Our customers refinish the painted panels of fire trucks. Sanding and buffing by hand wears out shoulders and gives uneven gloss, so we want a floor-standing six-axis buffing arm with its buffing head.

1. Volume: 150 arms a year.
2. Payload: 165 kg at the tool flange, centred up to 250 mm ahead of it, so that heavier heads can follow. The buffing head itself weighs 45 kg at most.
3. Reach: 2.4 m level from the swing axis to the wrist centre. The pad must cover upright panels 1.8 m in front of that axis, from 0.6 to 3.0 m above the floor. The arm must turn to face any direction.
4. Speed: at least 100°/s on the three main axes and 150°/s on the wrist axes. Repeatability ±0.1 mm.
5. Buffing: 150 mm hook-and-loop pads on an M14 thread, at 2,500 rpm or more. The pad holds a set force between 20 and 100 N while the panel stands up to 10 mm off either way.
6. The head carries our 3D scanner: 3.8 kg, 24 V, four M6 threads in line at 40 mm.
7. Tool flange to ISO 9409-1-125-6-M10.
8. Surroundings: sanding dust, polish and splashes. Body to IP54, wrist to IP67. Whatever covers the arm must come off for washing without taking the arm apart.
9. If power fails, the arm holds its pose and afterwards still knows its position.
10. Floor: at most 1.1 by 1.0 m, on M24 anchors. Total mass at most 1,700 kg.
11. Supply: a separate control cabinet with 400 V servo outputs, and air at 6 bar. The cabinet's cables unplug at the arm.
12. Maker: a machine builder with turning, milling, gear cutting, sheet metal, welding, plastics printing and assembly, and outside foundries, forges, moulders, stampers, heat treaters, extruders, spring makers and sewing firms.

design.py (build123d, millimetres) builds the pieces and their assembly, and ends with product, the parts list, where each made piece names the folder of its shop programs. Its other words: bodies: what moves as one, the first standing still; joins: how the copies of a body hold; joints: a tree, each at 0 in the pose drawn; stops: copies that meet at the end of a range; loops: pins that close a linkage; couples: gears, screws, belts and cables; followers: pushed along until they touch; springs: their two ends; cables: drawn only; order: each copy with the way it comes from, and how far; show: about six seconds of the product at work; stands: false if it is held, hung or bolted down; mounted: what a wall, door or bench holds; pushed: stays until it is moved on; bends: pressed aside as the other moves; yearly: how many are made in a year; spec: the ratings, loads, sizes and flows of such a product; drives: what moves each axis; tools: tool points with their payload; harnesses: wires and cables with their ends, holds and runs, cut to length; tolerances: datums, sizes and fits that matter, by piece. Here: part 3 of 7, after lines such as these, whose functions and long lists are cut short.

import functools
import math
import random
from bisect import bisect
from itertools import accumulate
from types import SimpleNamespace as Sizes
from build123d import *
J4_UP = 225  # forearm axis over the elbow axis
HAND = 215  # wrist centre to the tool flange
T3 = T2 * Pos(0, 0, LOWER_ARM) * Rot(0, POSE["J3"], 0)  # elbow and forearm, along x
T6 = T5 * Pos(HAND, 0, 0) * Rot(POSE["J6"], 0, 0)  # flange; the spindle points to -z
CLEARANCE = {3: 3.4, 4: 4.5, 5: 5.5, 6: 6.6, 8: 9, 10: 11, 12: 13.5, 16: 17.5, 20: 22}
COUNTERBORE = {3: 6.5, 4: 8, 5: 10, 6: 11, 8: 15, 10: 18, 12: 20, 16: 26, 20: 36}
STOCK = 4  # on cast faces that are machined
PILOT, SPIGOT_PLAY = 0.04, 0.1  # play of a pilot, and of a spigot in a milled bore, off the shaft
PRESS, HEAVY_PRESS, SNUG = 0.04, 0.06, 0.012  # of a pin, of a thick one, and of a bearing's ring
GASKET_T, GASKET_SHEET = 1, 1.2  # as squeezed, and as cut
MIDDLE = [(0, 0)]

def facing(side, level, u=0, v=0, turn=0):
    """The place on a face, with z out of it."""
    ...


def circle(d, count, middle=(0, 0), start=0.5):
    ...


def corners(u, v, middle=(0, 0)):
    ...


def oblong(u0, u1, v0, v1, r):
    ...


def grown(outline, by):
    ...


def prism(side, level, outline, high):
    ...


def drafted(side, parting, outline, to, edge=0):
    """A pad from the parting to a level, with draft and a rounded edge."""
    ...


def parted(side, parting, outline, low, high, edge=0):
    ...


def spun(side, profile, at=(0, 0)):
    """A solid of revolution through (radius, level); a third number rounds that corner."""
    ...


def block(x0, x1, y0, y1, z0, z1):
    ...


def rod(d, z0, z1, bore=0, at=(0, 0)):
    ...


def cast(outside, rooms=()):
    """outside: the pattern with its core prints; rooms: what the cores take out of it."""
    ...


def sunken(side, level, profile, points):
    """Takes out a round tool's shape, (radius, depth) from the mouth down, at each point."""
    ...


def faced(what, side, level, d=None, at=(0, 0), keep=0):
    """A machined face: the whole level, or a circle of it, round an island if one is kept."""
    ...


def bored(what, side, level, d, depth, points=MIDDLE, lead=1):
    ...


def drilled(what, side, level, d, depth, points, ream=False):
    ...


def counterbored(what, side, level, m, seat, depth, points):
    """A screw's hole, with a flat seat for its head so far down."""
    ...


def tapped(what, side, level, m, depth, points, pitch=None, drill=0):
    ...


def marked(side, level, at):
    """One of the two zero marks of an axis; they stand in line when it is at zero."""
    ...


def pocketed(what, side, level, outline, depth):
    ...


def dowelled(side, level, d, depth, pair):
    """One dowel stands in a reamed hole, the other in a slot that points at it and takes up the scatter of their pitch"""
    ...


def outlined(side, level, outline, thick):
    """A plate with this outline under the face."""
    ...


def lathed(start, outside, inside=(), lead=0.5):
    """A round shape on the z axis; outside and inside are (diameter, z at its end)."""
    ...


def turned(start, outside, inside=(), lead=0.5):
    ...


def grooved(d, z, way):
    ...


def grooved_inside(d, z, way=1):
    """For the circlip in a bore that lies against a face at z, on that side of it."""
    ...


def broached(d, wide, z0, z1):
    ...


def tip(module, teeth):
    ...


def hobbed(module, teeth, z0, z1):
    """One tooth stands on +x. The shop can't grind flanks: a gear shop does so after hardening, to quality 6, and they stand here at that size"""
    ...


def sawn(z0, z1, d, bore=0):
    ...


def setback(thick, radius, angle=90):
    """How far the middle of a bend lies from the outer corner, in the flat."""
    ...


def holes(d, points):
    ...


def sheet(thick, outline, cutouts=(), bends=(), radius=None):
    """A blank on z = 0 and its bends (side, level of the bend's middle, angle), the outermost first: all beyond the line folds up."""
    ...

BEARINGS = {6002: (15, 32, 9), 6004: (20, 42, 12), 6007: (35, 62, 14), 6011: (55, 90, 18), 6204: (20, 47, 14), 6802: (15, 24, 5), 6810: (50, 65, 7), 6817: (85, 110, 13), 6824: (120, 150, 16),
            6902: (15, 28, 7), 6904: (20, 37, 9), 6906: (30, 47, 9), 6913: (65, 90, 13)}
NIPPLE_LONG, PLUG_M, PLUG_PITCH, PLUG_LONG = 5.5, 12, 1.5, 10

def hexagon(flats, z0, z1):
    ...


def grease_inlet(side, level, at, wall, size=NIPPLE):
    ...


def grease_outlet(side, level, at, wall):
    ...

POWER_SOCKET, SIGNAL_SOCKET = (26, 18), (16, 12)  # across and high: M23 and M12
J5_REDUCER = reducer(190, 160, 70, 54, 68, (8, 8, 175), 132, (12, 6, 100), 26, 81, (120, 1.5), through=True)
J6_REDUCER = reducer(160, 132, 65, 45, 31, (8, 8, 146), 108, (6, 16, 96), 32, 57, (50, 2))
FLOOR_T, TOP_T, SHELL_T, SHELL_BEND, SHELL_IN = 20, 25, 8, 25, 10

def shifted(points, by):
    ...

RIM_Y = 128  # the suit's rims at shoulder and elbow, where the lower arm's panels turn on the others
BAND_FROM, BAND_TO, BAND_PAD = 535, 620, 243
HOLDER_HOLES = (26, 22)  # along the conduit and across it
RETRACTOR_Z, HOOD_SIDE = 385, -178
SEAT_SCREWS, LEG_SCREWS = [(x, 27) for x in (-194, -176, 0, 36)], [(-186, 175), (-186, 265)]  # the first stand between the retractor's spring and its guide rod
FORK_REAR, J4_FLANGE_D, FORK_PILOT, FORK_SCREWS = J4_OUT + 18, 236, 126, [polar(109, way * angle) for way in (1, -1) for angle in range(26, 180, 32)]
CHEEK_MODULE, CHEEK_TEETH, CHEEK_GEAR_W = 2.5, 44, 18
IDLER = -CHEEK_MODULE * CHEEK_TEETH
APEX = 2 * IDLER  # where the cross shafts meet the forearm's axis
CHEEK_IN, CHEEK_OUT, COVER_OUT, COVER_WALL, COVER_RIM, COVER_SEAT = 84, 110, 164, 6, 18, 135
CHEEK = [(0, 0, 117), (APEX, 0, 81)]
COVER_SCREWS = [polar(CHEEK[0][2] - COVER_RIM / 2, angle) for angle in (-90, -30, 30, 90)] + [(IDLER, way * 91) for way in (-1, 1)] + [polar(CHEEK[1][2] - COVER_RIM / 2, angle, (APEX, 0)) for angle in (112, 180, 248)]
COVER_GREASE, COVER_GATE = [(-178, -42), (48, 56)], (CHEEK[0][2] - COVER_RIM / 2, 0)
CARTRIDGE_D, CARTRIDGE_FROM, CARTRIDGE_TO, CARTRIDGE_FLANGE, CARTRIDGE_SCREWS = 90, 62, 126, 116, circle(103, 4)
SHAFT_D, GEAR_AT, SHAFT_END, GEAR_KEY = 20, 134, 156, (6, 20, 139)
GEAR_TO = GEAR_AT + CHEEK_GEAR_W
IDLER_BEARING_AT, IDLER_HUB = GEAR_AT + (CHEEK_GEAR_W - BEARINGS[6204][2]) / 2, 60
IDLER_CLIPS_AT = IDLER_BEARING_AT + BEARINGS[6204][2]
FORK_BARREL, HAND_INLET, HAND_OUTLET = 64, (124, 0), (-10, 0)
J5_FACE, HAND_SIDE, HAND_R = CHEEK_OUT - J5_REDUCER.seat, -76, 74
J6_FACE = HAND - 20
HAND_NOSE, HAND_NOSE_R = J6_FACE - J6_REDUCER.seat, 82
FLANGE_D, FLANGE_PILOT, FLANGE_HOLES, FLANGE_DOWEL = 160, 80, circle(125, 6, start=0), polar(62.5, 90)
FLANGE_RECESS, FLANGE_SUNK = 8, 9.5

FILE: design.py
def make_cheek_gear():
    with BuildPart() as gear:
        turned(CARTRIDGE_TO, [(SHAFT_D + 6.5, CARTRIDGE_TO + 2), (SHAFT_D + 16, GEAR_AT), (tip(CHEEK_MODULE, CHEEK_TEETH), GEAR_TO)], [(SHAFT_D, GEAR_TO)])
        broached(SHAFT_D, GEAR_KEY[0], CARTRIDGE_TO, GEAR_TO)
        hobbed(CHEEK_MODULE, CHEEK_TEETH, GEAR_AT, GEAR_TO)
    return gear.part


def make_idler_gear():
    seat = BEARINGS[6204][1]
    with BuildPart() as gear:
        turned(GEAR_AT, [(tip(CHEEK_MODULE, CHEEK_TEETH), GEAR_TO), (IDLER_HUB, SHAFT_END)], [(seat - 7, IDLER_BEARING_AT), (seat - SNUG, SHAFT_END)])
        grooved_inside(seat, IDLER_CLIPS_AT)
        hobbed(CHEEK_MODULE, CHEEK_TEETH, GEAR_AT, GEAR_TO)
    return gear.part


def make_idler_pin():
    with BuildPart() as pin:
        turned(CHEEK_IN + 6, [(SHAFT_D + PRESS, CHEEK_OUT), (SHAFT_D + 6, IDLER_BEARING_AT), (SHAFT_D, SHAFT_END)])
        grooved(SHAFT_D, IDLER_CLIPS_AT, 1)
    return pin.part


def make_fork():
    rear, out = FORK_REAR - STOCK, CHEEK_OUT + STOCK + 1.5
    with BuildPart() as fork:
        cheeks = [prism("+Y", y, CHEEK, out - CHEEK_IN + 10) for y in (CHEEK_IN - 5, -out - 5)]
        slabs = [parted("+Z", 0, oblong(-340, 140, *sorted((way * CHEEK_IN, way * out)), 5), -125, 125) for way in (-1, 1)]
        barrel = prism("+Y", -CHEEK_IN - 6, [(APEX, 0, FORK_BARREL)], 2 * CHEEK_IN + 12)
        neck = spun("+X", [(0, rear - 60), (J4_FLANGE_D / 2 + 2, rear - 25), (J4_FLANGE_D / 2 + 2, rear + 28, 5), (70, rear + 42, 12), (63, APEX), (0, APEX)])
        neck &= parted("+Z", 0, oblong(rear - 80, 0, 0.5 - out, out - 0.5, 5), -125, 125)
        prints = spun("+Y", [(0, -out - 45), (41, -out - 30), (41, out + 30), (0, out + 45)], (APEX, 0))
        room = spun("+X", [(0, rear - 70), (130, rear - 70), (130, rear), (56, rear), (50, APEX - 15, 10), (0, APEX - 15)]) + prism("+Y", -out - 50, [(APEX, 0, 41.5)], 2 * out + 100)
        cast(neck + barrel + prints + [cheek & slab for cheek, slab in zip(cheeks, slabs[::-1])], [room])
        faced("seat of the J4 flange", "-X", FORK_REAR)
        bored("pilot of the J4 flange", "-X", FORK_REAR, FORK_PILOT, 10)
        tapped("fork screws", "-X", FORK_REAR, 8, 18, FORK_SCREWS)
        for side, way in (("+Y", 1), ("-Y", -1)):
            cartridges = [(APEX, 0)] + MIDDLE * (way < 0)
            faced("cheek", side, way * CHEEK_OUT)
            bored("seat of the cross shaft", side, way * CHEEK_OUT, CARTRIDGE_D, CHEEK_OUT - 28, cartridges[:1])
            if way > 0:
                bored("pilot of the J5 reducer", side, CHEEK_OUT, J5_REDUCER.pilot, CHEEK_OUT - CHEEK_IN + 1, lead=0.5)
                tapped("J5 case screws", side, CHEEK_OUT, J5_REDUCER.case_m, 18, J5_REDUCER.case_holes)
            else:
                bored("seat of the axle", side, -CHEEK_OUT, CARTRIDGE_D, CHEEK_OUT - CHEEK_IN + 1)
            bored("idler pin", side, way * CHEEK_OUT, SHAFT_D, CHEEK_OUT - CHEEK_IN - 5, [(IDLER, 0)], 0.5)
            tapped("cartridges and cover", side, way * CHEEK_OUT, 6, 14, [p for at in cartridges for p in shifted(CARTRIDGE_SCREWS, at)] + COVER_SCREWS)
        grease_outlet("+Z", FORK_BARREL, (APEX, 0), 26)
        marked("+X", CHEEK[0][2], (-CHEEK_IN - 5, 0))
    return fork.part


def make_cheek_cover():
    joint = CHEEK_OUT + GASKET_T
    with BuildPart() as cover:
        shell = drafted("+Z", COVER_OUT, grown(CHEEK, 1.4), joint - 3)
        bosses = [drafted("+Z", COVER_OUT, [(*at, COVER_RIM / 2 + 1.2)], joint - 5) for at in (*COVER_SCREWS, COVER_GATE)]
        bosses.append(drafted("+Z", COVER_OUT, [(*COVER_GREASE[1], PLUG_M)], COVER_OUT - PLUG_M))
        cast(shell - (drafted("+Z", joint - 4, grown(CHEEK, -COVER_WALL - 1), COVER_OUT - COVER_WALL, 4) - bosses))
        faced("joint face", "-Z", joint)
        counterbored("screws", "+Z", COVER_OUT, 6, COVER_OUT - COVER_SEAT, COVER_OUT - joint + 1, COVER_SCREWS)
        grease_inlet("+Z", COVER_OUT, COVER_GREASE[0], COVER_WALL + 5)
        grease_outlet("+Z", COVER_OUT, COVER_GREASE[1], COVER_WALL + 5)
    return cover.part


def make_cheek_gasket():
    with BuildPart() as gasket:
        sheet(GASKET_SHEET, CHEEK, [grown(CHEEK, -COVER_RIM), *holes(7, COVER_SCREWS)])
    return gasket.part


def make_hand():
    left, right, nose, (_, seat, wide) = J5_FACE + 4, HAND_SIDE - STOCK, HAND_NOSE + STOCK, BEARINGS[6817]
    with BuildPart() as hand:
        barrel = prism("+Y", -100, [(0, 0, HAND_R)], 200) & parted("+Z", 0, oblong(-100, 100, right - 2, left + STOCK + 2, 5), -90, 90)
        neck = spun("+X", [(0, 0), (57, 0), (57, 84, 10), (HAND_NOSE_R, 112, 8), (HAND_NOSE_R, nose + 25), (0, nose + 55)])
        prints = spun("+Y", [(0, right - 50), (44, right - 32), (44, 0), (0, 0)])
        room = spun("+X", [(0, -10), (36, -10), (41, 56), (41, CHEEK_OUT + STOCK), (62, CHEEK_OUT + STOCK), (62, nose), (100, nose), (100, nose + 60), (0, nose + 60)])
        cast(barrel + neck + prints, [room + spun("+Y", [(0, right - 60), (44.5, right - 60), (44.5, -20), (40, 22, 10), (0, 22)])])
        faced("left side", "+Y", left, 2 * HAND_R + 4)
        bored("recess for the carrier", "+Y", left, J5_REDUCER.carrier, 4)
        tapped("carrier screws", "+Y", J5_FACE, J5_REDUCER.carrier_m, 22, J5_REDUCER.carrier_holes)
        faced("right side", "-Y", HAND_SIDE, 2 * HAND_R + 4)
        bored("seat of the axle bearing", "-Y", HAND_SIDE, seat - SNUG, wide)
        bored("room for its inner ring", "-Y", HAND_SIDE + wide, seat - 12, 4, lead=0)
        faced("seat of the J6 reducer", "+X", HAND_NOSE)
        bored("pilot of the J6 reducer", "+X", HAND_NOSE, J6_REDUCER.pilot, HAND_NOSE - CHEEK_OUT, lead=0.5)
        bored("seat of the cartridge", "+X", CHEEK_OUT, CARTRIDGE_D, CHEEK_OUT - CARTRIDGE_FROM + 2)
        tapped("cartridge", "+X", CHEEK_OUT, 6, 14, CARTRIDGE_SCREWS)
        tapped("J6 case screws", "+X", HAND_NOSE, J6_REDUCER.case_m, 18, J6_REDUCER.case_holes)
        drilled("grease way from the J5 reducer", "+Y", J5_FACE, 8, 38, [(14, 0)])
        grease_outlet("-X", -HAND_R, HAND_OUTLET, 36)
        grease_inlet("-Z", -HAND_NOSE_R, HAND_INLET, 19)
        marked("-Y", -HAND_NOSE_R, (CHEEK[0][2] + 4, 0))
        marked("+Z", HAND_NOSE_R, (HAND_NOSE - 5, 0))
    return hand.part


def make_tool_flange():
    thick, gear = HAND - J6_FACE, J6_REDUCER
    with BuildPart() as flange:
        turned(-thick - 4, [(FLANGE_D, 0)], [(gear.carrier, -thick), (0, -FLANGE_RECESS), (FLANGE_PILOT, 0)], 1)
        counterbored("carrier screws", "+Z", 0, gear.carrier_m, FLANGE_SUNK, thick + 1, gear.carrier_holes)
        tapped("tool screws", "+Z", 0, 10, 17, FLANGE_HOLES)
        drilled("dowel", "+Z", 0, 10, 12, [FLANGE_DOWEL], ream=True)
        tapped("vent plug", "+Z", 0, PLUG_M, FLANGE_RECESS + PLUG_LONG + 0.5, MIDDLE, PLUG_PITCH, thick + 2)
        marked("+Y", FLANGE_D / 2, (0, 2 - thick))
    return flange.part


# ---------------------------------------------------------------- tool: compliance slide, spindle and scanner
# The adapter stays on the flange. The tool is built and calibrated on the bench, hung on the adapter's two dowels and screwed on from behind
ADAPTER_T, ADAPTER_SUNK, ADAPTER_SCREWS, ADAPTER_DOWELS = 20, 10.5, corners(58, 86), [(30, -88), (30, 88)]
PLATE_OUTLINE = oblong(-75, 75, -105, 105, 20)
TOOL = T6 * Pos(ADAPTER_T, 0, 0)
TOOL_PLATE_T, TRAY_FRONT, TRAY_BACK, TRAY_TOP, TRAY_END, TRAY_WALL = 20, 150, -42, 14, 100, 24
TRAY_X = (TOOL_PLATE_T + TRAY_FRONT) / 2
TRAY_SCREWS = corners(13, 90, (-14, 0))
# The drive lug meets the tray at both ends of the stroke, 2.5 before the piston bottoms, so that the arm can't push through the load cell.
STROKE, CYLINDER_STROKE, CYLINDER_Y, CYLINDER_LONG, CYLINDER_HOLES, CYLINDER_PORTS = 25, 30, -10, 74, corners(16.25, 16.25), (8.2, 65.8)  # ISO 21287, bore 32
CYLINDER = TOOL * Pos(TRAY_X, CYLINDER_Y, TRAY_END - TRAY_WALL) * Rot(0, 180, 0)
CELL_AT, CELL_LONG, LUG_T, LUG_W = TRAY_END - TRAY_WALL - CYLINDER_LONG - 7 - CYLINDER_STROKE / 2, 24, 15, 48
LUG_AT = CELL_AT - CELL_LONG
SENSOR_SLOT, SENSOR_SOCKET, CELL_SOCKET = (8, 13, -23.5, -18.5, 12, 62), (10.5, -23.5, 37), 24  # the piston's position sensor lies in a slot of the cylinder
RAIL_X, RAIL_HOLES, RAIL_H, BLOCK_Z, BLOCK_HOLES = (TRAY_X - 42, TRAY_X + 42), range(-80, 81, 40), 16, (-58, 58), (12.5, 10)  # miniature rail 15
CARRIAGE_AT, CARRIAGE_T, CARRIAGE_END = TRAY_TOP + RAIL_H, 12, 116
# The tray's rims, its end plates and the carriage close the rails in, to a gap of 0.5 through which purge air blows outward
# It also leaves by the ways of the fittings and plugs in the tray's back
TRAY_RIM, RIM_T, END_PLATE_T, END_PLATE_SCREWS, PURGE_AT = CARRIAGE_AT - 0.5, 5, 2, [(TRAY_X - 32, 7), (TRAY_X + 32, 7)], (TRAY_X, -12)
BLOCK_SCREWS = [p for x in RAIL_X for z in BLOCK_Z for p in corners(*BLOCK_HOLES, (x, z))]
LUG_SCREWS = [(TRAY_X + way * 14, LUG_AT - LUG_T / 2) for way in (-1, 1)]
SPINDLE_AT, NOSE_D, NOSE_END, SQUARE, SQUARE_FROM, SQUARE_TO, SHELF_T = (100, 110), 115, -150, 105, 38, 118, 20
SPINDLE = TOOL * Pos(*SPINDLE_AT, 0)
SHELF_LONG, SHELF_FOOT = 56, 16  # its foot on the carriage
SPINDLE_SCREWS, SHELF_SCREWS = corners(46, 46), corners(41, (SHELF_LONG - SHELF_T) / 2, (SPINDLE_AT[0], SQUARE_FROM - SHELF_LONG / 2))
SPINDLE_PORTS, SPINDLE_SOCKETS = [(-30, 54), (0, 54), (30, 54)], [(-24, 96, 26), (24, 96, 16)]  # on its +y side: x, z and size
PAD_D, PAD_AT, SPINDLE_M = 150, -172, 14
COVER_X, COVER_Y, COVER_H, COVER_T, COVER_TAB = 150, 180, 164, 2, 26
COVER_TIE = 30  # the scanner's cable is tied to the roof, so far from the back
COVER_FIXINGS = (15, 52)  # from the back, and from the middle
SCANNER_FACE, SCANNER_Y, SCANNER_Z, BRACKET_Z = 150, -96, (-30, 10, 50, 90), (-50, 0, 50)
LENSES, SCANNER_SOCKET = [(-208, 143), (-194, -63)], (100, -226, 230)
ARM_T, CONDUIT_ARM_Y, CONDUIT_ARM_SCREWS, TOOL_HOLDER_X = 8, 252, [(60, -42), (60, 42)], -30
MOUNT_AT, MOUNT_H, MOUNT_FOOT, MOUNT_HOLE = (38, -74), 8, 3, -14  # the hoses' tie mount on the tray
MOUNT_SCREW = [(MOUNT_AT[0], MOUNT_AT[1] + MOUNT_HOLE)]
HOSE_TIE = (135, -50)  # y and z on the conduit arm
VALVE_AT, VALVE_SCREWS = (212, -22), [(212, -52), (212, 8)]
G18, FITTING_OUT = (9.73, 0.907), 19


def make_adapter_plate():
    with BuildPart() as plate:
        outlined("+X", ADAPTER_T, PLATE_OUTLINE, ADAPTER_T)
        counterbored("flange screws", "+X", ADAPTER_T, 10, ADAPTER_SUNK, ADAPTER_T + 1, FLANGE_HOLES)
        drilled("way to the vent plug", "+X", ADAPTER_T, 24, ADAPTER_T + 1, MIDDLE)
        drilled("tool's dowels", "+X", ADAPTER_T, 8, 13, ADAPTER_DOWELS, ream=True)
        bored("pilot ring", "-X", 0, FLANGE_PILOT, 6)
        drilled("dowel", "-X", 0, 10, 11, [FLANGE_DOWEL], ream=True)
        counterbored("tool's screws", "-X", 0, 10, ADAPTER_SUNK, ADAPTER_T + 1, ADAPTER_SCREWS)
    return plate.part


def make_tool_plate():
    with BuildPart() as plate:
        outlined("+X", TOOL_PLATE_T, PLATE_OUTLINE, TOOL_PLATE_T)
        tapped("conduit arm", "+X", TOOL_PLATE_T, 8, 14, CONDUIT_ARM_SCREWS)
        tapped("adapter", "-X", 0, 10, TOOL_PLATE_T + 3, ADAPTER_SCREWS)
        dowelled("-X", 0, 8, 11, ADAPTER_DOWELS)
        counterbored("tray screws", "-X", 0, 8, 9, TOOL_PLATE_T + 1, TRAY_SCREWS)
    return plate.part


def make_pilot_ring():
    with BuildPart() as ring:
        turned(-FLANGE_RECESS, [(FLANGE_PILOT - 0.02, 5.5)], [(FLANGE_PILOT - 18, 5.5)], 1)
    return ring.part


def make_slide_tray():
    wall = TRAY_END - TRAY_WALL
    with BuildPart() as tray:
        outlined("+Y", TRAY_RIM, oblong(TOOL_PLATE_T, TRAY_FRONT, -TRAY_END, TRAY_END, 1), TRAY_RIM - TRAY_BACK)
        pocketed("room for the rails", "+Y", TRAY_RIM, oblong(TOOL_PLATE_T + RIM_T, TRAY_FRONT - RIM_T, -TRAY_END - 12, TRAY_END + 12, 9.5), TRAY_RIM - TRAY_TOP)
        for what, half, z0, z1, deep in (("cylinder", 31, wall - CYLINDER_LONG - 2, wall, 49), ("lug", 31, LUG_AT - LUG_T - STROKE / 2, LUG_AT + STROKE / 2, 49),
                                         ("load cell", 18, LUG_AT, wall - CYLINDER_LONG + 10, 49), ("lug's screw", 10, -wall - 8, LUG_AT - LUG_T, 34)):
            pocketed(f"room for the {what}", "+Y", TRAY_TOP, oblong(TRAY_X - half, TRAY_X + half, z0, z1, 6.5), deep)
        tapped("rails", "+Y", TRAY_TOP, 3, 8, [(x, z) for x in RAIL_X for z in RAIL_HOLES])
        drilled("air fittings", "-Y", TRAY_BACK, 18, 8, [(TRAY_X, wall - k) for k in CYLINDER_PORTS])
        pocketed("load cell's plug", "-Y", TRAY_BACK, oblong(TRAY_X - 5, TRAY_X + 5, CELL_AT - CELL_LONG - 6, CELL_AT + 6, 4.5), 8)
        drilled("sensor's plug", "-Y", TRAY_BACK, 10, 8, [(TRAY_X - SENSOR_SOCKET[0], wall - SENSOR_SOCKET[2])])
        tapped("scanner bracket", "-Y", TRAY_BACK, 6, 14, [(SCANNER_FACE - 20, z) for z in BRACKET_Z])
        tapped("tie mount", "-Y", TRAY_BACK, 4, 9, MOUNT_SCREW)
        tapped("tool plate", "-X", TOOL_PLATE_T, 8, 16, TRAY_SCREWS)
        counterbored("cylinder", "+Z", TRAY_END, 6, 8, TRAY_WALL + 1, shifted(CYLINDER_HOLES, (TRAY_X, CYLINDER_Y)))
        for side, level in (("+Z", TRAY_END), ("-Z", -TRAY_END)):
            tapped("end plate", side, level, 4, 9, END_PLATE_SCREWS)
        tapped("purge", "-Z", -TRAY_END, G18[0], 8, [PURGE_AT], G18[1], TRAY_WALL - 6)
    return tray.part


def make_end_plate():
    with BuildPart() as plate:
        sheet(END_PLATE_T, oblong(TOOL_PLATE_T + 1, TRAY_FRONT - 1, 0, TRAY_RIM, 1), holes(CLEARANCE[4], END_PLATE_SCREWS))
    return plate.part


def make_position_sensor():
    with BuildPart() as sensor:
        add(block(*SENSOR_SLOT))
    return sensor.part


def make_tie_mount():
    with BuildPart() as mount:
        add(prism("-Y", 0, oblong(-6, 6, MOUNT_HOLE - 6, 6, 2), MOUNT_FOOT))
        add(prism("-Y", 0, oblong(-6, 6, -6, 6, 2), MOUNT_H))
        add([block(-6, 6, 2 - MOUNT_H, -2, -3, 3), prism("-Y", 0, [(0, MOUNT_HOLE, CLEARANCE[4] / 2)], MOUNT_FOOT)], mode=Mode.SUBTRACT)
    return mount.part


def make_air_cylinder():
    with BuildPart() as body:
        add(prism("+Z", 0, oblong(-23.5, 23.5, -23.5, 23.5, 4.7), CYLINDER_LONG))
        add([rod(6, z, z + 12, at=p) for p in CYLINDER_HOLES for z in (0, CYLINDER_LONG - 12)] + [rod(5.1, 0, CYLINDER_LONG, at=p) for p in CYLINDER_HOLES], mode=Mode.SUBTRACT)
        add([prism("+Y", -23.5, [(0, z, G18[0] / 2)], 7.5) for z in CYLINDER_PORTS], mode=Mode.SUBTRACT)
        add([rod(12.1, 2 * CYLINDER_PORTS[0], CYLINDER_LONG), block(*SENSOR_SLOT[:4], 0, CYLINDER_LONG)], mode=Mode.SUBTRACT)
    return body.part


def make_cylinder_rod():
    with BuildPart() as bar:
        add(lathed(2 * CYLINDER_PORTS[0], [(12, CYLINDER_LONG + 7)], [(0, CYLINDER_LONG - 7), (8, CYLINDER_LONG + 7)]))
    return bar.part


def make_load_cell():
    with BuildPart() as cell:
        add(lathed(-CELL_LONG, [(32, 0), (8, 10)], [(8, 12 - CELL_LONG), (0, 10)]))
        add(prism("+Y", -CELL_SOCKET, [(0, -CELL_LONG / 2, 3)], 10))
    return cell.part


def make_drive_lug():
    with BuildPart() as lug:
        outlined("+Z", LUG_AT, oblong(TRAY_X - LUG_W / 2, TRAY_X + LUG_W / 2, CYLINDER_Y - 14, CARRIAGE_AT, 3), LUG_T)
        drilled("load cell's screw", "+Z", LUG_AT, CLEARANCE[8], LUG_T + 1, [(TRAY_X, CYLINDER_Y)])
        tapped("carriage", "+Y", CARRIAGE_AT, 6, 14, LUG_SCREWS)
    return lug.part


def rail_section(play, long):
    half = [(7.5, -play), (7.5, 4.5), (6.3, 5.8), (6.3, 6.8), (7.5, 8), (7.5, 10 + play)]
    return prism("+Z", -long / 2, [(way * (x + play), y, 0) for way in (1, -1) for x, y in half[::way]], long)


def make_rail():
    with BuildPart() as rail:
        add(rail_section(0, 2 * TRAY_END))
        sunken("+Y", 10, [(3, 0), (3, 4.5), (1.75, 4.5), (1.75, 10)], [(0, z) for z in RAIL_HOLES])
    return rail.part


def make_rail_block():
    with BuildPart() as carriage:
        add([block(-16, 16, 4, RAIL_H, -13.35, 13.35), block(-15.5, 15.5, 4, RAIL_H - 0.6, -21, 21)])
        add(rail_section(0.05, 44), mode=Mode.SUBTRACT)
        sunken("+Y", RAIL_H, [(1.5, 0), (1.5, 4)], corners(*BLOCK_HOLES))
    return carriage.part


def make_carriage():
    top = CARRIAGE_AT + CARRIAGE_T
    with BuildPart() as plate:
        outlined("+Y", top, oblong(TOOL_PLATE_T + 1.5, TRAY_FRONT + 2, -CARRIAGE_END, CARRIAGE_END, 3), CARRIAGE_T)
        counterbored("rail blocks", "+Y", top, 3, 5, CARRIAGE_T + 1, BLOCK_SCREWS)
        counterbored("drive lug", "+Y", top, 6, 6.5, CARRIAGE_T + 1, LUG_SCREWS)
        counterbored("shelf", "-Y", CARRIAGE_AT, 6, 6.5, CARRIAGE_T + 1, SHELF_SCREWS)
    return plate.part


def make_spindle_shelf():
    (x, y), foot = SPINDLE_AT, CARRIAGE_AT + CARRIAGE_T
    with BuildPart() as shelf:
        outlined("+Z", SQUARE_FROM, [(x + 56, foot + 8, 8), (x + 38, y + 38, 26), (x - 38, y + 38, 26), (x - 56, foot + 8, 8)], SHELF_LONG)
        bored("spindle", "+Z", SQUARE_FROM, NOSE_D, SHELF_LONG + 1, [SPINDLE_AT])
        pocketed("step", "-Z", SQUARE_FROM - SHELF_LONG, oblong(x - 76, x + 76, foot + SHELF_FOOT, y + 76, 9.5), SHELF_LONG - SHELF_T)
        drilled("spindle screws", "+Z", SQUARE_FROM, CLEARANCE[6], SHELF_T + 1, shifted(SPINDLE_SCREWS, SPINDLE_AT))
        tapped("carriage", "-Y", foot, 6, 12, SHELF_SCREWS)
    return shelf.part

def make_spindle_housing():
    half = SQUARE / 2
    with BuildPart() as housing:
        add(prism("+Z", SQUARE_FROM, oblong(-half, half, -half, half, 3), SQUARE_TO - SQUARE_FROM))
        add(rod(80, SQUARE_TO, SQUARE_TO + COVER_H - 14))
        add([prism("+Y", half, [(x, z, d / 2)], 14) for x, z, d in SPINDLE_SOCKETS])
        add(rod(60.1, SQUARE_FROM, SQUARE_TO + COVER_H - 30), mode=Mode.SUBTRACT)
        for side, level in (("-Z", SQUARE_FROM), ("+Z", SQUARE_TO)):
            sunken(side, level, [(3, 0), (3, 14)], SPINDLE_SCREWS)
        sunken("+Y", half, [(G18[0] / 2, 0), (G18[0] / 2, 7.5)], SPINDLE_PORTS)
    return housing.part


def make_spindle_nose():
    with BuildPart() as nose:
        add(lathed(NOSE_END, [(NOSE_D - 22, NOSE_END + 10), (NOSE_D - 4, NOSE_END + 42), (NOSE_D - 8, NOSE_END + 48), (NOSE_D - 2, -22), (NOSE_D - 7, -17), (NOSE_D - PILOT, SQUARE_FROM)],
                   [(40.1, NOSE_END + 30), (60.1, SQUARE_FROM)], 1))
    return nose.part


def make_spindle_shaft():
    with BuildPart() as shaft:
        add(lathed(PAD_AT - SPINDLE_M, [(SPINDLE_M, PAD_AT), (40, NOSE_END + 30.05), (60, NOSE_END + 70), (44, SQUARE_TO), (60, SQUARE_TO + COVER_H - 30.05)]))
    return shaft.part


def make_backing_plate():
    with BuildPart() as plate:
        add(spun("+Z", [(SPINDLE_M / 2, PAD_AT), (22, PAD_AT), (30, PAD_AT - 10), (PAD_D / 2 - 4, PAD_AT - 15), (PAD_D / 2 - 4, PAD_AT - 20), (0, PAD_AT - 20), (0, PAD_AT - 15), (SPINDLE_M / 2, PAD_AT - 15)]))
    return plate.part


def make_buffing_pad():
    with BuildPart() as pad:
        add(spun("+Z", [(0, PAD_AT - 20), (PAD_D / 2 - 4, PAD_AT - 20), (PAD_D / 2, PAD_AT - 45, 6), (0, PAD_AT - 45)]))
    return pad.part


# Both halves of the spindle's cover are bent up from their upright wall; x of the blanks runs across it.
COVER_MIDDLE = SPINDLE * Pos(0, 0, SQUARE_TO + COVER_H / 2)


def make_cover_back():
    back = setback(COVER_T, COVER_T)
    across, up, gap = COVER_Y / 2 - COVER_T - 0.2, COVER_H / 2, 2 * COVER_T + 1.5
    x, y, tab, deep = across - gap, up - gap, across + COVER_TAB - 2 * back, up + COVER_X - COVER_T - 0.5 - 2 * back
    axis, slots = -(up + COVER_X / 2 - 2 * back), [oblong(-4, 4, v - 1.6, v + 1.6, 1) for v in (up + COVER_TIE + way * 6 - 2 * back for way in (-1, 1))]
    blank = [(tab, -y, 0), (tab, y, 0), (x, y, 0), (x, deep, 0), (-x, deep, 0), (-x, y, 0), (-tab, y, 0), (-tab, -y, 0), (-x, -y, 0), (-x, -deep, 0), (-41, -deep, 0), (0, axis, -41), (41, -deep, 0), (x, -deep, 0), (x, -y, 0)]
    with BuildPart() as cover:
        sheet(COVER_T, blank, holes(CLEARANCE[6] - 0.2, corners(46, 46, (0, axis))[1:3]) + slots + holes(5.4, corners(across + COVER_FIXINGS[0] - 2 * back, COVER_FIXINGS[1])),
              [("+X", across - back, 90), ("-X", back - across, 90), ("+Y", up - back, 90), ("-Y", back - up, 90)])
    return cover.part


def make_cover_front():
    back = setback(COVER_T, COVER_T)
    end = COVER_Y / 2 + COVER_X - 2 * back
    with BuildPart() as cover:
        sheet(COVER_T, oblong(-end, end, -COVER_H / 2, COVER_H / 2, 2), holes(CLEARANCE[4], corners(end - COVER_FIXINGS[0], COVER_FIXINGS[1])), [("+X", COVER_Y / 2 - back, 90), ("-X", back - COVER_Y / 2, 90)])
    return cover.part


def make_scanner_bracket():
    thick, back = 5, setback(5, 8)
    with BuildPart() as bracket:
        sheet(thick, oblong(SCANNER_Y - TRAY_BACK - 14, 42 - 2 * back, -105, 65, 8), holes(CLEARANCE[6], [(SCANNER_Y - TRAY_BACK, -z) for z in SCANNER_Z] + [(20 + thick - 2 * back, -z) for z in BRACKET_Z]), [("+X", -back, 90)], 8)
    return bracket.part


def make_scanner():
    x, y, z = SCANNER_SOCKET
    with BuildPart() as scanner:
        add(prism("-X", SCANNER_FACE, [(-196, -64, 42), (-118, -40, 38), (-118, 112, 36), (-226, 178, 42)], 100))
        fillet(scanner.faces().filter_by(Plane.YZ).edges(), 5)
        add(prism("+X", SCANNER_FACE, [(-150, -22, 26), (-152, 112, 26), (-190, 70, 20)], 14))
        add([spun("+X", [(0, SCANNER_FACE), (36, SCANNER_FACE), (36, SCANNER_FACE + 18), (33, SCANNER_FACE + 21), (29, SCANNER_FACE + 21), (25, SCANNER_FACE + 10), (0, SCANNER_FACE + 10)], at) for at in LENSES])
        add(rod(SIGNAL_SOCKET[0], z - 14, z, at=(x, y)))
        sunken("+X", SCANNER_FACE, [(3, 0), (3, 12)], [(SCANNER_Y, v) for v in SCANNER_Z])
    return scanner.part


def make_scanner_lens():
    with BuildPart() as lens:
        add(spun("+Z", [(0, 0), (24, 0), (24, 1), (17, 4), (9, 6), (0, 6.6)]))
    return lens.part


def make_conduit_arm():
    back, corner = setback(ARM_T, 12), TOOL_PLATE_T + ARM_T
    beyond = CONDUIT_ARM_Y + corner - TOOL_HOLDER_X - 2 * back
    with BuildPart() as arm:
        sheet(ARM_T, [(beyond + 28, -30, 12), (beyond + 28, 30, 12), (CONDUIT_ARM_Y + 20, 46, 12), (58, 46, 12), (58, -46, 12), (CONDUIT_ARM_Y + 20, -46, 12)],
              holes(CLEARANCE[8], [(y, -z) for y, z in CONDUIT_ARM_SCREWS]) + holes(8, [(HOSE_TIE[0], -HOSE_TIE[1] - 18)]), [("+X", CONDUIT_ARM_Y - back, 90)], 12)
        tapped("valve", "-Z", 0, 5, ARM_T + 2, [(y, -z) for y, z in VALVE_SCREWS])
        tapped("conduit holder", "+X", CONDUIT_ARM_Y, 8, ARM_T + 3, corners(*HOLDER_HOLES[::-1], (0, corner - TOOL_HOLDER_X)))
    return arm.part


VALVE_H, VALVE_PORTS = 78, [(-10, 20), (10, 20), (0, 44)]


def make_valve():
    """Its foot lies on z = 0, and its ports look along -y."""
    with BuildPart() as valve:
        add(prism("+Z", 0, oblong(-20, 20, -37, 37, 4), 5))
        add(prism("+Z", 0, oblong(-20, 20, -23, 23, 3), VALVE_H))
        add(rod(SIGNAL_SOCKET[0], VALVE_H, VALVE_H + 12))
        add([rod(CLEARANCE[5], 0, 5, at=(0, z - VALVE_AT[1])) for _, z in VALVE_SCREWS], mode=Mode.SUBTRACT)
        sunken("-Y", -23, [(G18[0] / 2, 0), (G18[0] / 2, 7.5)], VALVE_PORTS)
    return valve.part


def make_air_fitting():
    with BuildPart() as fitting:
        add(lathed(-6, [(G18[0], 0), (11.8, FITTING_OUT - 2.5), (9, FITTING_OUT - 1.5), (11, FITTING_OUT)], [(4.5, 2), (6.1, FITTING_OUT)], 0.3))
        add(hexagon(13, 0, 5) - rod(8, 0, 5))
    return fitting.part


# ---------------------------------------------------------------- dress pack
CONDUIT_D, HOLDER_UP, HOLDER_FOOT = 80, 58, 12  # corrugated conduit NW 70
POST_T, POST_AT = 10, (300, 140)
RETRACTOR_X, RETRACTOR_Y, RETRACTOR_W, RETRACTOR_H, RETRACTOR_CUT, RETRACTOR_T, BED_T, END_T = (-525, 170), -35, 210, 140, 30, 2, 8, 30
CONDUIT_UP = 70  # over the retractor's underside
RETRACTOR = T3 * Pos(0, RETRACTOR_Y, RETRACTOR_Z) * facing("+X", 0)  # its z is the elbow's x
GUIDES, GUIDE_D, TAKE_UP, COLLAR_T, SPRING_SUNK = [(-78, 46), (78, 46)], 12, 300, 30, 5
RING_SCREW, RING_SEAT = (9.5, 5.5), 4
CORRUGATION_D, JAW_T, JAW_SUNK, JAW_SCREWS = CONDUIT_D - 8, 3, 6, circle(93, 4)
RETURN_SPRING = Sizes(d=104, wire=6.5, coils=30, free=780)  # 110 to 300 N; the taut conduit runs through it and keeps it straight
RETURN_FROM, RETURN_TO = RETRACTOR_X[0] + END_T + COLLAR_T - SPRING_SUNK, RETRACTOR_X[1] - END_T + SPRING_SUNK
END_SCREWS, SIDE_SCREWS, OUTLET_SCREWS, OUTLET_LONG = (-60, 60), (30, 88), circle(108, 4, (0, CONDUIT_UP)), 65
BUMPER_AT, BUMPER_D, BUMPER_LONG, BUMPER_SEAT = (-76, 84), 72, 62, 32
LEG_X, LEG_T, LEG_FIXINGS = (-262, -112), 6, [(-235, -106), (-140, -106)]
OUTRIGGER_X, OUTRIGGER_Z, OUTRIGGER_END, OUTRIGGER_W, OUTRIGGER_H = -355, 498, 362, 40, 30
OUTRIGGER_FROM = RETRACTOR_Y + RETRACTOR_W / 2 + 24
OUTRIGGER_SCREWS, FOOT_FIXINGS = [(OUTRIGGER_X + way * 10, OUTRIGGER_Z) for way in (-1, 1)], [(OUTRIGGER_X + way * 18, 48) for way in (-1, 1)]
OUTRIGGER_HOLDER = (-425, 545)
WEAR_RING_AT = (790, RETRACTOR_Y, RETRACTOR_Z + CONDUIT_UP + 8)


def make_conduit_holder(sliding=False):
    """Its foot lies on z = 0, and the conduit runs along x: through a flared ring in which it slides, or in a clamp, whose ribs are left out"""
    r = CONDUIT_D / 2 + (3 if sliding else 0.5)
    flare = r + 4 * sliding
    with BuildPart() as holder:
        add(prism("+Z", 0, oblong(-35, 35, -33, 33, 6), HOLDER_FOOT))
        add(prism("+X", -18, [(-22, 8, 4), (22, 8, 4), (0, HOLDER_UP, 50)], 36))
        add(prism("+X", -14, oblong(-62, 62, HOLDER_UP - 10, HOLDER_UP + 10, 6), 28))
        add(spun("+X", [(0, -19), (flare, -19), (r, -8), (r, 8), (flare, 19), (0, 19)], (0, HOLDER_UP)), mode=Mode.SUBTRACT)
        add([rod(CLEARANCE[8], 0, HOLDER_FOOT, at=p) for p in corners(*HOLDER_HOLES)], mode=Mode.SUBTRACT)
    return holder.part


def make_wear_ring():
    """It grips in the conduit's corrugations."""
    with BuildPart() as ring:
        add(spun("+Z", [(CORRUGATION_D / 2, -22), (47, -22), (53, 0, 25), (47, 22), (CORRUGATION_D / 2, 22)]))
    return ring.part


def make_conduit_post():
    x, z = POST_AT
    with BuildPart() as post:
        sheet(POST_T, oblong(x - 45, x + 38, -TOP_T, z + 40, 8))
        tapped("conduit holder", "+Z", POST_T, 8, POST_T + 3, corners(*HOLDER_HOLES, POST_AT))
    return post.part


def make_retractor_bed():
    half, ends = RETRACTOR_W / 2 - RETRACTOR_T - 0.2, (RETRACTOR_X[0] + END_T / 2, RETRACTOR_X[1] - END_T / 2)
    with BuildPart() as bed:
        sheet(BED_T, oblong(*RETRACTOR_X, RETRACTOR_Y - half, RETRACTOR_Y + half, 3), holes(CLEARANCE[8], SEAT_SCREWS + [(x, RETRACTOR_Y + y) for x in ends for y in END_SCREWS]))
        tapped("leg and outrigger", "+Z", BED_T, 8, BED_T + 3, LEG_FIXINGS + FOOT_FIXINGS)
    return bed.part


def make_retractor_end(front):
    half, top, cut = RETRACTOR_W / 2 - RETRACTOR_T - 0.2, RETRACTOR_H - RETRACTOR_T - 0.5, RETRACTOR_CUT
    outline = [(half - 3, BED_T + 3, 3), (half - 3, top - cut - 1, 3), (half - cut - 1, top - 3, 3), (cut + 1 - half, top - 3, 3), (3 - half, top - cut - 1, 3), (3 - half, BED_T + 3, 3)]
    with BuildPart() as end:
        outlined("+Z", END_T, outline, END_T)
        bored("conduit", "+Z", END_T, CONDUIT_D + 6, END_T + 1, [(0, CONDUIT_UP)], 2)
        drilled("guide rods", "+Z", END_T, CLEARANCE[6], END_T + 1, GUIDES)
        if front:
            tapped("outlet", "+Z", END_T, 6, 16, OUTLET_SCREWS)
            bored("seat of the spring", "-Z", 0, RETURN_SPRING.d + 2, SPRING_SUNK, [(0, CONDUIT_UP)])
        else:
            bored("mouth", "-Z", 0, CONDUIT_D + 14, 6, [(0, CONDUIT_UP)], 3)
            tapped("bumper", "-Z", 0, 10, 22, [BUMPER_AT])
        tapped("bed", "-Y", BED_T, 8, 20, [(u, END_T / 2) for u in END_SCREWS])
        for side, level in (("+X", half), ("-X", -half)):
            tapped("cover", side, level, 5, 12, [(v, END_T / 2) for v in SIDE_SCREWS])
    return end.part


def make_retractor_cover():
    """Bent from its top; x of the blank runs across it."""
    back, slant = setback(RETRACTOR_T, 4, 45), RETRACTOR_CUT * math.sqrt(2)
    first = RETRACTOR_W / 2 - RETRACTOR_CUT - back
    second = first + slant - 2 * back
    hem, long = second + RETRACTOR_H - RETRACTOR_CUT - back, (RETRACTOR_X[1] - RETRACTOR_X[0]) / 2
    with BuildPart() as cover:
        sheet(RETRACTOR_T, oblong(-hem, hem, -long, long, 3), holes(CLEARANCE[5], [p for v in SIDE_SCREWS for p in corners(hem - v, long - END_T / 2)]),
              [(side, way * level, 45) for side, way in (("+X", 1), ("-X", -1)) for level in (second, first)], 4)
    return cover.part


def make_guide_rod():
    start, end = RETRACTOR_X[0] + END_T, RETRACTOR_X[1] - END_T
    with BuildPart() as bar:
        sawn(start, end, GUIDE_D)
        for side, level in (("-Z", start), ("+Z", end)):
            tapped("end", side, level, 6, 14, MIDDLE)
    return bar.part


def make_stop_ring():
    y, z = RING_SCREW
    with BuildPart() as ring:
        add(lathed(0, [(28, 2 * z)], [(GUIDE_D, 2 * z)]))
        add(block(-0.8, 0.8, 0, 14, 0, 2 * z), mode=Mode.SUBTRACT)
        sunken("-X", -14, [(3.75, 0), (3.75, 14 - RING_SEAT), (2.25, 14 - RING_SEAT), (2.25, 14), (2, 14), (2, 28)], [RING_SCREW])
    return ring.part


def make_collar():
    with BuildPart() as collar:
        outlined("+Z", COLLAR_T, [(*GUIDES[0], 16), (0, CONDUIT_UP, 58), (*GUIDES[1], 16), (0, CONDUIT_UP, 58)], COLLAR_T)
        bored("seat of the spring", "+Z", COLLAR_T, RETURN_SPRING.d + 2, SPRING_SUNK, [(0, CONDUIT_UP)])
        bored("conduit", "+Z", COLLAR_T - SPRING_SUNK, CONDUIT_D + 1, COLLAR_T, [(0, CONDUIT_UP)])
        bored("guide rods", "+Z", COLLAR_T, GUIDE_D + 0.2, COLLAR_T + 1, GUIDES, 0.5)
        bored("room for the jaws", "-Z", 0, RETURN_SPRING.d + 2, JAW_SUNK, [(0, CONDUIT_UP)], 0.5)
        tapped("jaws", "-Z", JAW_SUNK, 4, 11, shifted(JAW_SCREWS, (0, CONDUIT_UP)))
    return collar.part


def make_grip_jaw():
    """Two of them close in a corrugation of the conduit, and take the collar along."""
    outer, inner = RETURN_SPRING.d / 2, CORRUGATION_D / 2
    with BuildPart() as jaw:
        sheet(JAW_T, [(outer + 0.5, 1, 0), (0, 0, outer), (-outer - 0.5, 1, 0), (-inner - 0.5, 1, 0), (0, 0, -inner), (inner + 0.5, 1, 0)], holes(CLEARANCE[4], JAW_SCREWS[:2]))
    return jaw.part


def make_outlet():
    with BuildPart() as outlet:
        turned(0, [(124, 14), (94, OUTLET_LONG)], [(CONDUIT_D + 3, OUTLET_LONG)], 2)
        drilled("screws", "+Z", 14, CLEARANCE[6], 15, circle(108, 4))
    return outlet.part


def make_bumper():
    with BuildPart() as bumper:
        turned(0, [(BUMPER_D - 30, 14), (BUMPER_D, BUMPER_LONG)], [(CLEARANCE[10], BUMPER_SEAT), (COUNTERBORE[10], BUMPER_LONG)], 8)
    return bumper.part


def make_retractor_leg():
    """Bent from its upright; x of the blank runs up from the top, its y along the forearm."""
    back, side, low = setback(LEG_T, 10), HOOD_SIDE - CLOTH - LEG_T, LEG_SCREWS[0][1] - 22 - RETRACTOR_Z
    (x0, x1), middle = LEG_X, LEG_SCREWS[0][0]
    top = LEG_FIXINGS[0][1] - side + 8 - 2 * back
    blank = [(top, x0 + 8, 8), (top, x1 - 8, 8), (-45, x1 - 8, 8), (low + 8, middle + 62, 8), (low + 8, middle - 48, 8), (-45, x0 + 8, 8)]
    with BuildPart() as leg:
        sheet(LEG_T, blank, holes(CLEARANCE[10], [(z - RETRACTOR_Z, x) for x, z in LEG_SCREWS]) + holes(CLEARANCE[8], [(y - side - 2 * back, x) for x, y in LEG_FIXINGS]), [("+X", -back, 90)], 10)
    return leg.part


def make_outrigger_foot():
    """Bent from its sole; x of the blank runs out toward the outrigger."""
    back, sole = setback(LEG_T, 10), RETRACTOR_Z - LEG_T
    up = OUTRIGGER_Z - sole - 2 * back
    with BuildPart() as foot:
        sheet(LEG_T, oblong(FOOT_FIXINGS[0][1] - OUTRIGGER_FROM - 16, up + 18, -32, 32, 8),
              holes(CLEARANCE[8], [(y - OUTRIGGER_FROM, OUTRIGGER_X - x) for x, y in FOOT_FIXINGS] + [(up, OUTRIGGER_X - x) for x, _ in OUTRIGGER_SCREWS]), [("+X", -back, 90)], 10)
    return foot.part


def make_outrigger():
    with BuildPart() as bar:
        add(block(OUTRIGGER_X - OUTRIGGER_W / 2, OUTRIGGER_X + OUTRIGGER_W / 2, OUTRIGGER_FROM, OUTRIGGER_END, OUTRIGGER_Z - OUTRIGGER_H / 2, OUTRIGGER_Z + OUTRIGGER_H / 2))
        for side, level in (("-Y", OUTRIGGER_FROM), ("+Y", OUTRIGGER_END)):
            tapped("end", side, level, 8, 18, OUTRIGGER_SCREWS)
    return bar.part


def make_outrigger_plate():
    with BuildPart() as plate:
        sheet(BED_T, [(OUTRIGGER_X + 12, OUTRIGGER_Z, 15), *oblong(OUTRIGGER_HOLDER[0] - 42, OUTRIGGER_HOLDER[0] + 42, OUTRIGGER_HOLDER[1] - 40, OUTRIGGER_HOLDER[1] + 40, 10)[1:]],
              holes(CLEARANCE[8], OUTRIGGER_SCREWS))
        tapped("conduit holder", "+Z", BED_T, 8, BED_T + 3, corners(*HOLDER_HOLES, OUTRIGGER_HOLDER))
    return plate.part


# ---------------------------------------------------------------- suit
# Each section is a bag through outlines that are stacked along an axis; a panel is the part of a bag that lies in a box.
CLOTH, DRAWN = 0.3, 0.8  # thickness of the flat cloth, and the share that is left of it on a form
FAR = 2000


def ring(radius, corners=12, middle=(0, 0), high=None):
    return [(middle[0] + radius * math.cos(k * math.tau / corners), middle[1] + (high or radius) * math.sin(k * math.tau / corners)) for k in range(corners)]


def boxed(x0, x1, y0, y1, cut):
    return [(x1, y0 + cut), (x1, y1 - cut), (x1 - cut, y1), (x0 + cut, y1), (x0, y1 - cut), (x0, y0 + cut), (x0 + cut, y0), (x1 - cut, y0)]


def turret_outline(front, far, rear, near, corner, nose, pleat=0):
    """front and rear at the rim; far and near sides; x of the near side's rear and front corners; how far the front's pleat stands out."""
    out, wide = far - RIM_Y, RIM_Y - near
    return [(front + pleat, RIM_Y), (front - 0.75 * out + 0.7 * pleat, RIM_Y + 0.62 * out), (0.55 * front + 0.45 * rear, far), (0.85 * rear + 0.15 * front, far - 0.08 * out),
            (rear + 0.08 * out, RIM_Y + 0.6 * out), (rear, RIM_Y), (0.7 * rear + 0.3 * corner, RIM_Y - 0.45 * wide), (corner, near + 0.06 * wide),
            ((corner + nose) / 2, near), (nose - 0.1 * (nose - corner), near + 0.02 * wide), (nose + 0.6 * pleat, near + 0.05 * wide - 0.5 * pleat),
            (0.6 * front + 0.4 * nose + pleat, near + 0.22 * wide - 0.4 * pleat), (front - 12 + pleat, RIM_Y - 0.3 * wide)]


def arm_outline(rear, front, far, bulge=0):
    return [(front, RIM_Y - 12), (front - 5, RIM_Y + 0.38 * (far - RIM_Y)), (0.74 * front, far - 8), (0.25 * front, far), (0.4 * rear, far + bulge), (0.8 * rear, far - 12 + bulge), (rear + 6, RIM_Y + 0.38 * (far - RIM_Y)), (rear, RIM_Y - 12)]


SKIRT = [(-8, boxed(-440, 358, -327, 327, 22)), (110, boxed(-440, 352, -323, 323, 26)), (222, boxed(-440, 350, -320, 320, 24)), (240, boxed(-436, 338, -310, 310, 30)),
         (243, boxed(-282, 282, -282, 282, 160)), (262, boxed(-280, 280, -280, 280, 160))]
CRESTS, CREST = (318, 360, 404, 448, 912, 970, 1024), 3  # of the pleats
TURRET_BAG = [(level, turret_outline(*sizes)) for z, *sizes in [
    (248, 440, 330, -330, -335, -130, 410), (302, 470, 385, -500, -348, -290, 440),
    (318, 560, 402, -550, -352, -336, 455, 55), (340, 565, 424, -618, -357, -400, 457, 12), (360, 570, 445, -680, -362, -458, 458, 62),  # front pleats
    (382, 575, 446, -683, -363, -458, 458, 12), (404, 580, 447, -686, -364, -458, 458, 54), (426, 585, 448, -689, -365, -458, 458, 8), (448, 590, 449, -692, -366, -458, 458, 44), (480, 598, 450, -696, -368, -457, 458),
    (630, 606, 448, -695, -372, -432, 455), (740, 598, 440, -670, -368, -440, 425), (800, 602, 425, -570, -360, -455, 415), (846, 610, 385, -220, -335, -70, 410),
    (872, 622, 330, -20, -215, 30, 425), (912, 640, 300, -90, -196, -40, 440), (940, 656, 285, -45, -180, 0, 450), (970, 674, 270, -90, -174, -42, 458),  # rear pleats
    (996, 690, 255, -15, -162, 35, 465), (1024, 700, 240, -45, -158, -2, 470), (1048, 680, 225, 40, -148, 85, 472), (1080, 642, 210, 25, -146, 62, 470),
    (1098, 620, 200, 125, -130, 160, 466), (1124, 586, 190, 130, -128, 165, 460), (1134, 574, 180, 290, -65, 320, 470), (1190, 506, 160, 446, 55, 458, 486)]
    for level in ((z - CREST, z + CREST) if z in CRESTS else [z])]
ARM_BAG = [(s, arm_outline(*sizes)) for s, *sizes in [
    (-70, -345, 272, 262, 66), (10, -350, 275, 262, 68), (50, -372, 272, 262, 66), (90, -355, 268, 262, 60), (132, -420, 255, 262, 54), (172, -365, 232, 262, 42),
    (215, -405, 205, 262, 30), (255, -335, 185, 262, 16), (300, -340, 168, 262, 8), (400, -235, 135, 260, 0), (BAND_FROM, -146, 116, 260),
    (BAND_TO, -146, 116, 260), (740, -180, 140, 260), (860, -232, 198, 262), (970, -268, 258, 264), (1075, -278, 278, 264), (1180, -258, 258, 264), (1270, -195, 195, 256),
    (1325, -120, 120, 215), (1350, -50, 50, 175)]]
BAND = [(s, [(122, 135), (-152, 135), (-182, 56), (-172, 45), (55, 40)]) for s in (BAND_FROM - 10, BAND_TO + 10)]
HOOD_NOSE, HOOD_TOP = 285, 377
HOOD_EDGE = [(215, 290), (120, 332), (-50, 350), (-300, 356), (-440, 350), (-548, 268), (-560, 70), (-420, -178), (-190, -190), (-20, -195), (110, -176), (168, -80), (200, 60), (215, 150)]
ELBOW_BAG = [
    (HOOD_SIDE - 4, HOOD_EDGE),
    (-140, [(246, 298), (132, 356), (-50, 374), (-300, 376), (-446, 366), (-557, 282), (-569, 72), (-425, -183), (-195, -222), (-10, -255), (140, -235), (200, -86), (226, 58), (246, 146)]),
    (-60, [(300, 302), (152, 371), (-50, 396), (-300, 396), (-452, 376), (-567, 297), (-579, 78), (-433, -191), (-203, -262), (10, -352), (172, -318), (236, -96), (260, 58), (300, 148)]),
    (0, [(312, 318), (156, 374), (-50, 398), (-300, 398), (-454, 377), (-570, 300), (-582, 80), (-436, -194), (-206, -285), (-22, -422), (178, -378), (250, -100), (270, 60), (312, 132)]),
    (55, [(300, 305), (152, 371), (-50, 392), (-300, 392), (-452, 376), (-566, 297), (-578, 78), (-432, -190), (-204, -290), (-48, -462), (176, -402), (251, -99), (266, 60), (300, 145)]),
    (116, [(274, 296), (140, 360), (-50, 372), (-300, 376), (-446, 374), (-550, 290), (-560, 75), (-418, -178), (-200, -284), (-32, -458), (216, -392), (252, -98), (262, 60), (274, 142)]),
    (124, [(172, 200), (88, 248), (-36, 260), (-140, 222), (-200, 170), (-245, 96), (-262, 20), (-238, -110), (-150, -215), (-18, -262), (140, -222), (244, -95), (256, 56), (228, 130)]),
    (134, [(171, 199), (87, 247), (-36, 259), (-139, 221), (-199, 169), (-244, 96), (-261, 20), (-237, -110), (-149, -214), (-18, -261), (139, -221), (243, -95), (255, 56), (227, 129)])]
POUCH_EDGE = [(125, 108), (-100, 108), (-285, 112)]  # beside the flat panel that the retractor's leg is screwed through
POUCH = [(HOOD_SIDE + 4, [*POUCH_EDGE, *HOOD_EDGE[3:13]]),
         (-250, [(110, 100), (-100, 100), (-320, 95), (-350, 285), (-445, 300), (-538, 215), (-545, 72), (-400, -172), (-185, -168), (-20, -158), (104, -136), (135, -70), (148, 50)]),
         (-306, [(92, 88), (-100, 84), (-345, 50), (-405, 185), (-460, 212), (-522, 135), (-500, 50), (-372, -165), (-180, -140), (-20, -116), (88, -100), (104, -60), (108, 46)]),
         (-322, [(40, 36), (-100, 36), (-330, 25), (-400, 40), (-430, 42), (-455, 30), (-440, -10), (-345, -95), (-180, -75), (-20, -55), (35, -45), (45, -25), (48, 18)])]
FOREARM_BAG = [(x, ring(r, 8, (0, J4_UP))) for x, r in [(280, 93), (420, 89), (600, 88), (760, 92), (850, 112), (890, 116)]]
NECK_BAG = [(-402, ring(122)), (-345, ring(126)), *((x, [(y, 0), (y, 90), (95, 112), (0, 126), (-95, 112), (-y, 90), (-y, 0), (-y, -90), (-95, -112), (0, -126), (95, -112), (y, -90)]) for x, y in ((-312, 174), (-196, 178)))]
CHEEK_BAG = [(y, [(x, z) for x, z in [(r, -0.42 * r), (r, 0.42 * r), (0.42 * r, r), (-0.5 * r, r), (-215, 0.8 * r), (-215, -0.8 * r), (-0.5 * r, -r), (0.42 * r, -r)]])
             for y, r in [(78, 130), (125, 130), (170, 125)]]
GAITER = [(y, ring(r)) for y, r in [(-86, 128), (-55, 112), (-28, 128), (0, 112), (28, 128), (55, 112), (86, 128)]]
BELL_RIM = [(205, 0), (200, 115), (110, 190), (0, 225), (-120, 215), (-205, 130), (-250, 0), (-250, -150), (-130, -215), (0, -185), (95, -160), (175, -95)]
BELL = [(x, [(f * y + (1 - f) * a, f * z + (1 - f) * b) for (y, z), (a, b) in zip(BELL_RIM, ring(90))]) for x, f in [(-84, 1), (-52, 0.97), (-36, 0.6), (-22, 0.04), (2, 0)]]


@functools.cache
def draped(name):
    """The triangles of a bag, with the folds that coated cloth falls into; for a closure, the bag under it, in its own frame."""
    if name in CLOSURES:
        into = Pos(0, 0, CLOTH) * closure_at(name).inverse()
        return [[tuple(round(v, 4) for v in (into * Pos(p)).position) for p in t] for t in draped(PANELS[CLOSURES[name][0]][0])]
    rings, axis, cell, fold = BAGS[name]
    lift = {"x": lambda h, u, v: Vector(h, u, v), "y": lambda h, u, v: Vector(u, h, v), "z": lambda h, u, v: Vector(u, v, h)}[axis]
    rows = [[lift(h, u, v) for u, v in outline] for h, outline in rings]
    parts = [max(round(max((row[j] - row[j - 1]).length for row in rows) / cell), 1) for j in range(len(rows[0]))]
    rows = [[row[j - 1] + (row[j] - row[j - 1]) * (k / n) for j, n in enumerate(parts) for k in range(n)] for row in rows]
    steps = [max(round(sum((q - p).length for p, q in zip(a, b)) / len(a) / cell), 1) for a, b in zip(rows, rows[1:])]
    rows = [[p + (q - p) * (k / n) for p, q in zip(a, b)] for a, b, n in zip(rows, rows[1:], steps) for k in range(n)] + [rows[-1]]
    chance, count, corners = random.Random(name), len(rows[0]), {}
    for i, row in enumerate(rows):
        for j, p in enumerate(row):
            corners[i, j] = p
            if 0 < i < len(rows) - 1:
                around, along = (row[(j + 1) % count] - row[j - 1]) / 2, (rows[i + 1][j] - rows[i - 1][j]) / 2
                room = min((rows[i + 1][j] - p).length, (rows[i - 1][j] - p).length, around.length, cell) / cell
                corners[i, j] = p + around.cross(along).normalized() * fold * room * chance.uniform(-1, 1) + (around * chance.uniform(-0.25, 0.25) + along * chance.uniform(-0.25, 0.25) * room) * room
    triangles = []
    for i in range(len(rows) - 1):
        for j in range(count):
            a, b, c, d = (i, j), (i, (j + 1) % count), (i + 1, (j + 1) % count), (i + 1, j)
            triangles += [(a, b, c), (a, c, d)] if (corners[a] - corners[c]).length < (corners[b] - corners[d]).length else [(a, b, d), (b, c, d)]
    ends = [[(0, j) for j in reversed(range(count))], [(len(rows) - 1, j) for j in range(count)]]
    for k, end in enumerate(ends):
        corners["end", k] = sum((corners[c] for c in end), Vector()) / count
        triangles += [(("end", k), a, b) for a, b in zip(end, end[1:] + end[:1])]
    if sum(corners[a].dot(corners[b].cross(corners[c])) for a, b, c in triangles) < 0:
        triangles = [t[::-1] for t in triangles]
    return [[tuple(corners[c]) for c in t] for t in triangles]


def trimmed(triangles, box):
    """What lies in the box. A corner that is near one of its sides is moved onto it."""
    for side, limit in enumerate(box):
        k, way, kept = side // 2, (1, -1)[side % 2], []
        for t in triangles:
            t, left = [(*p[:k], limit, *p[k + 1:]) if abs(p[k] - limit) < 0.3 else p for p in t], []
            for p, q in zip(t, t[1:] + t[:1]):
                if way * (p[k] - limit) >= 0:
                    left.append(p)
                if (p[k] - limit) * (q[k] - limit) < 0:
                    p, q = sorted((p, q))
                    left.append(tuple(limit if n == k else u + (v - u) * (limit - p[k]) / (q[k] - p[k]) for n, (u, v) in enumerate(zip(p, q))))
            kept += [[left[0], p, q] for p, q in zip(left[1:], left[2:]) if not left[0][k] == p[k] == q[k] == limit]
        triangles = kept
    return triangles


def faceted(triangles):
    return Solid(Shell([Face(Wire.make_polygon(t)) for t in triangles]))
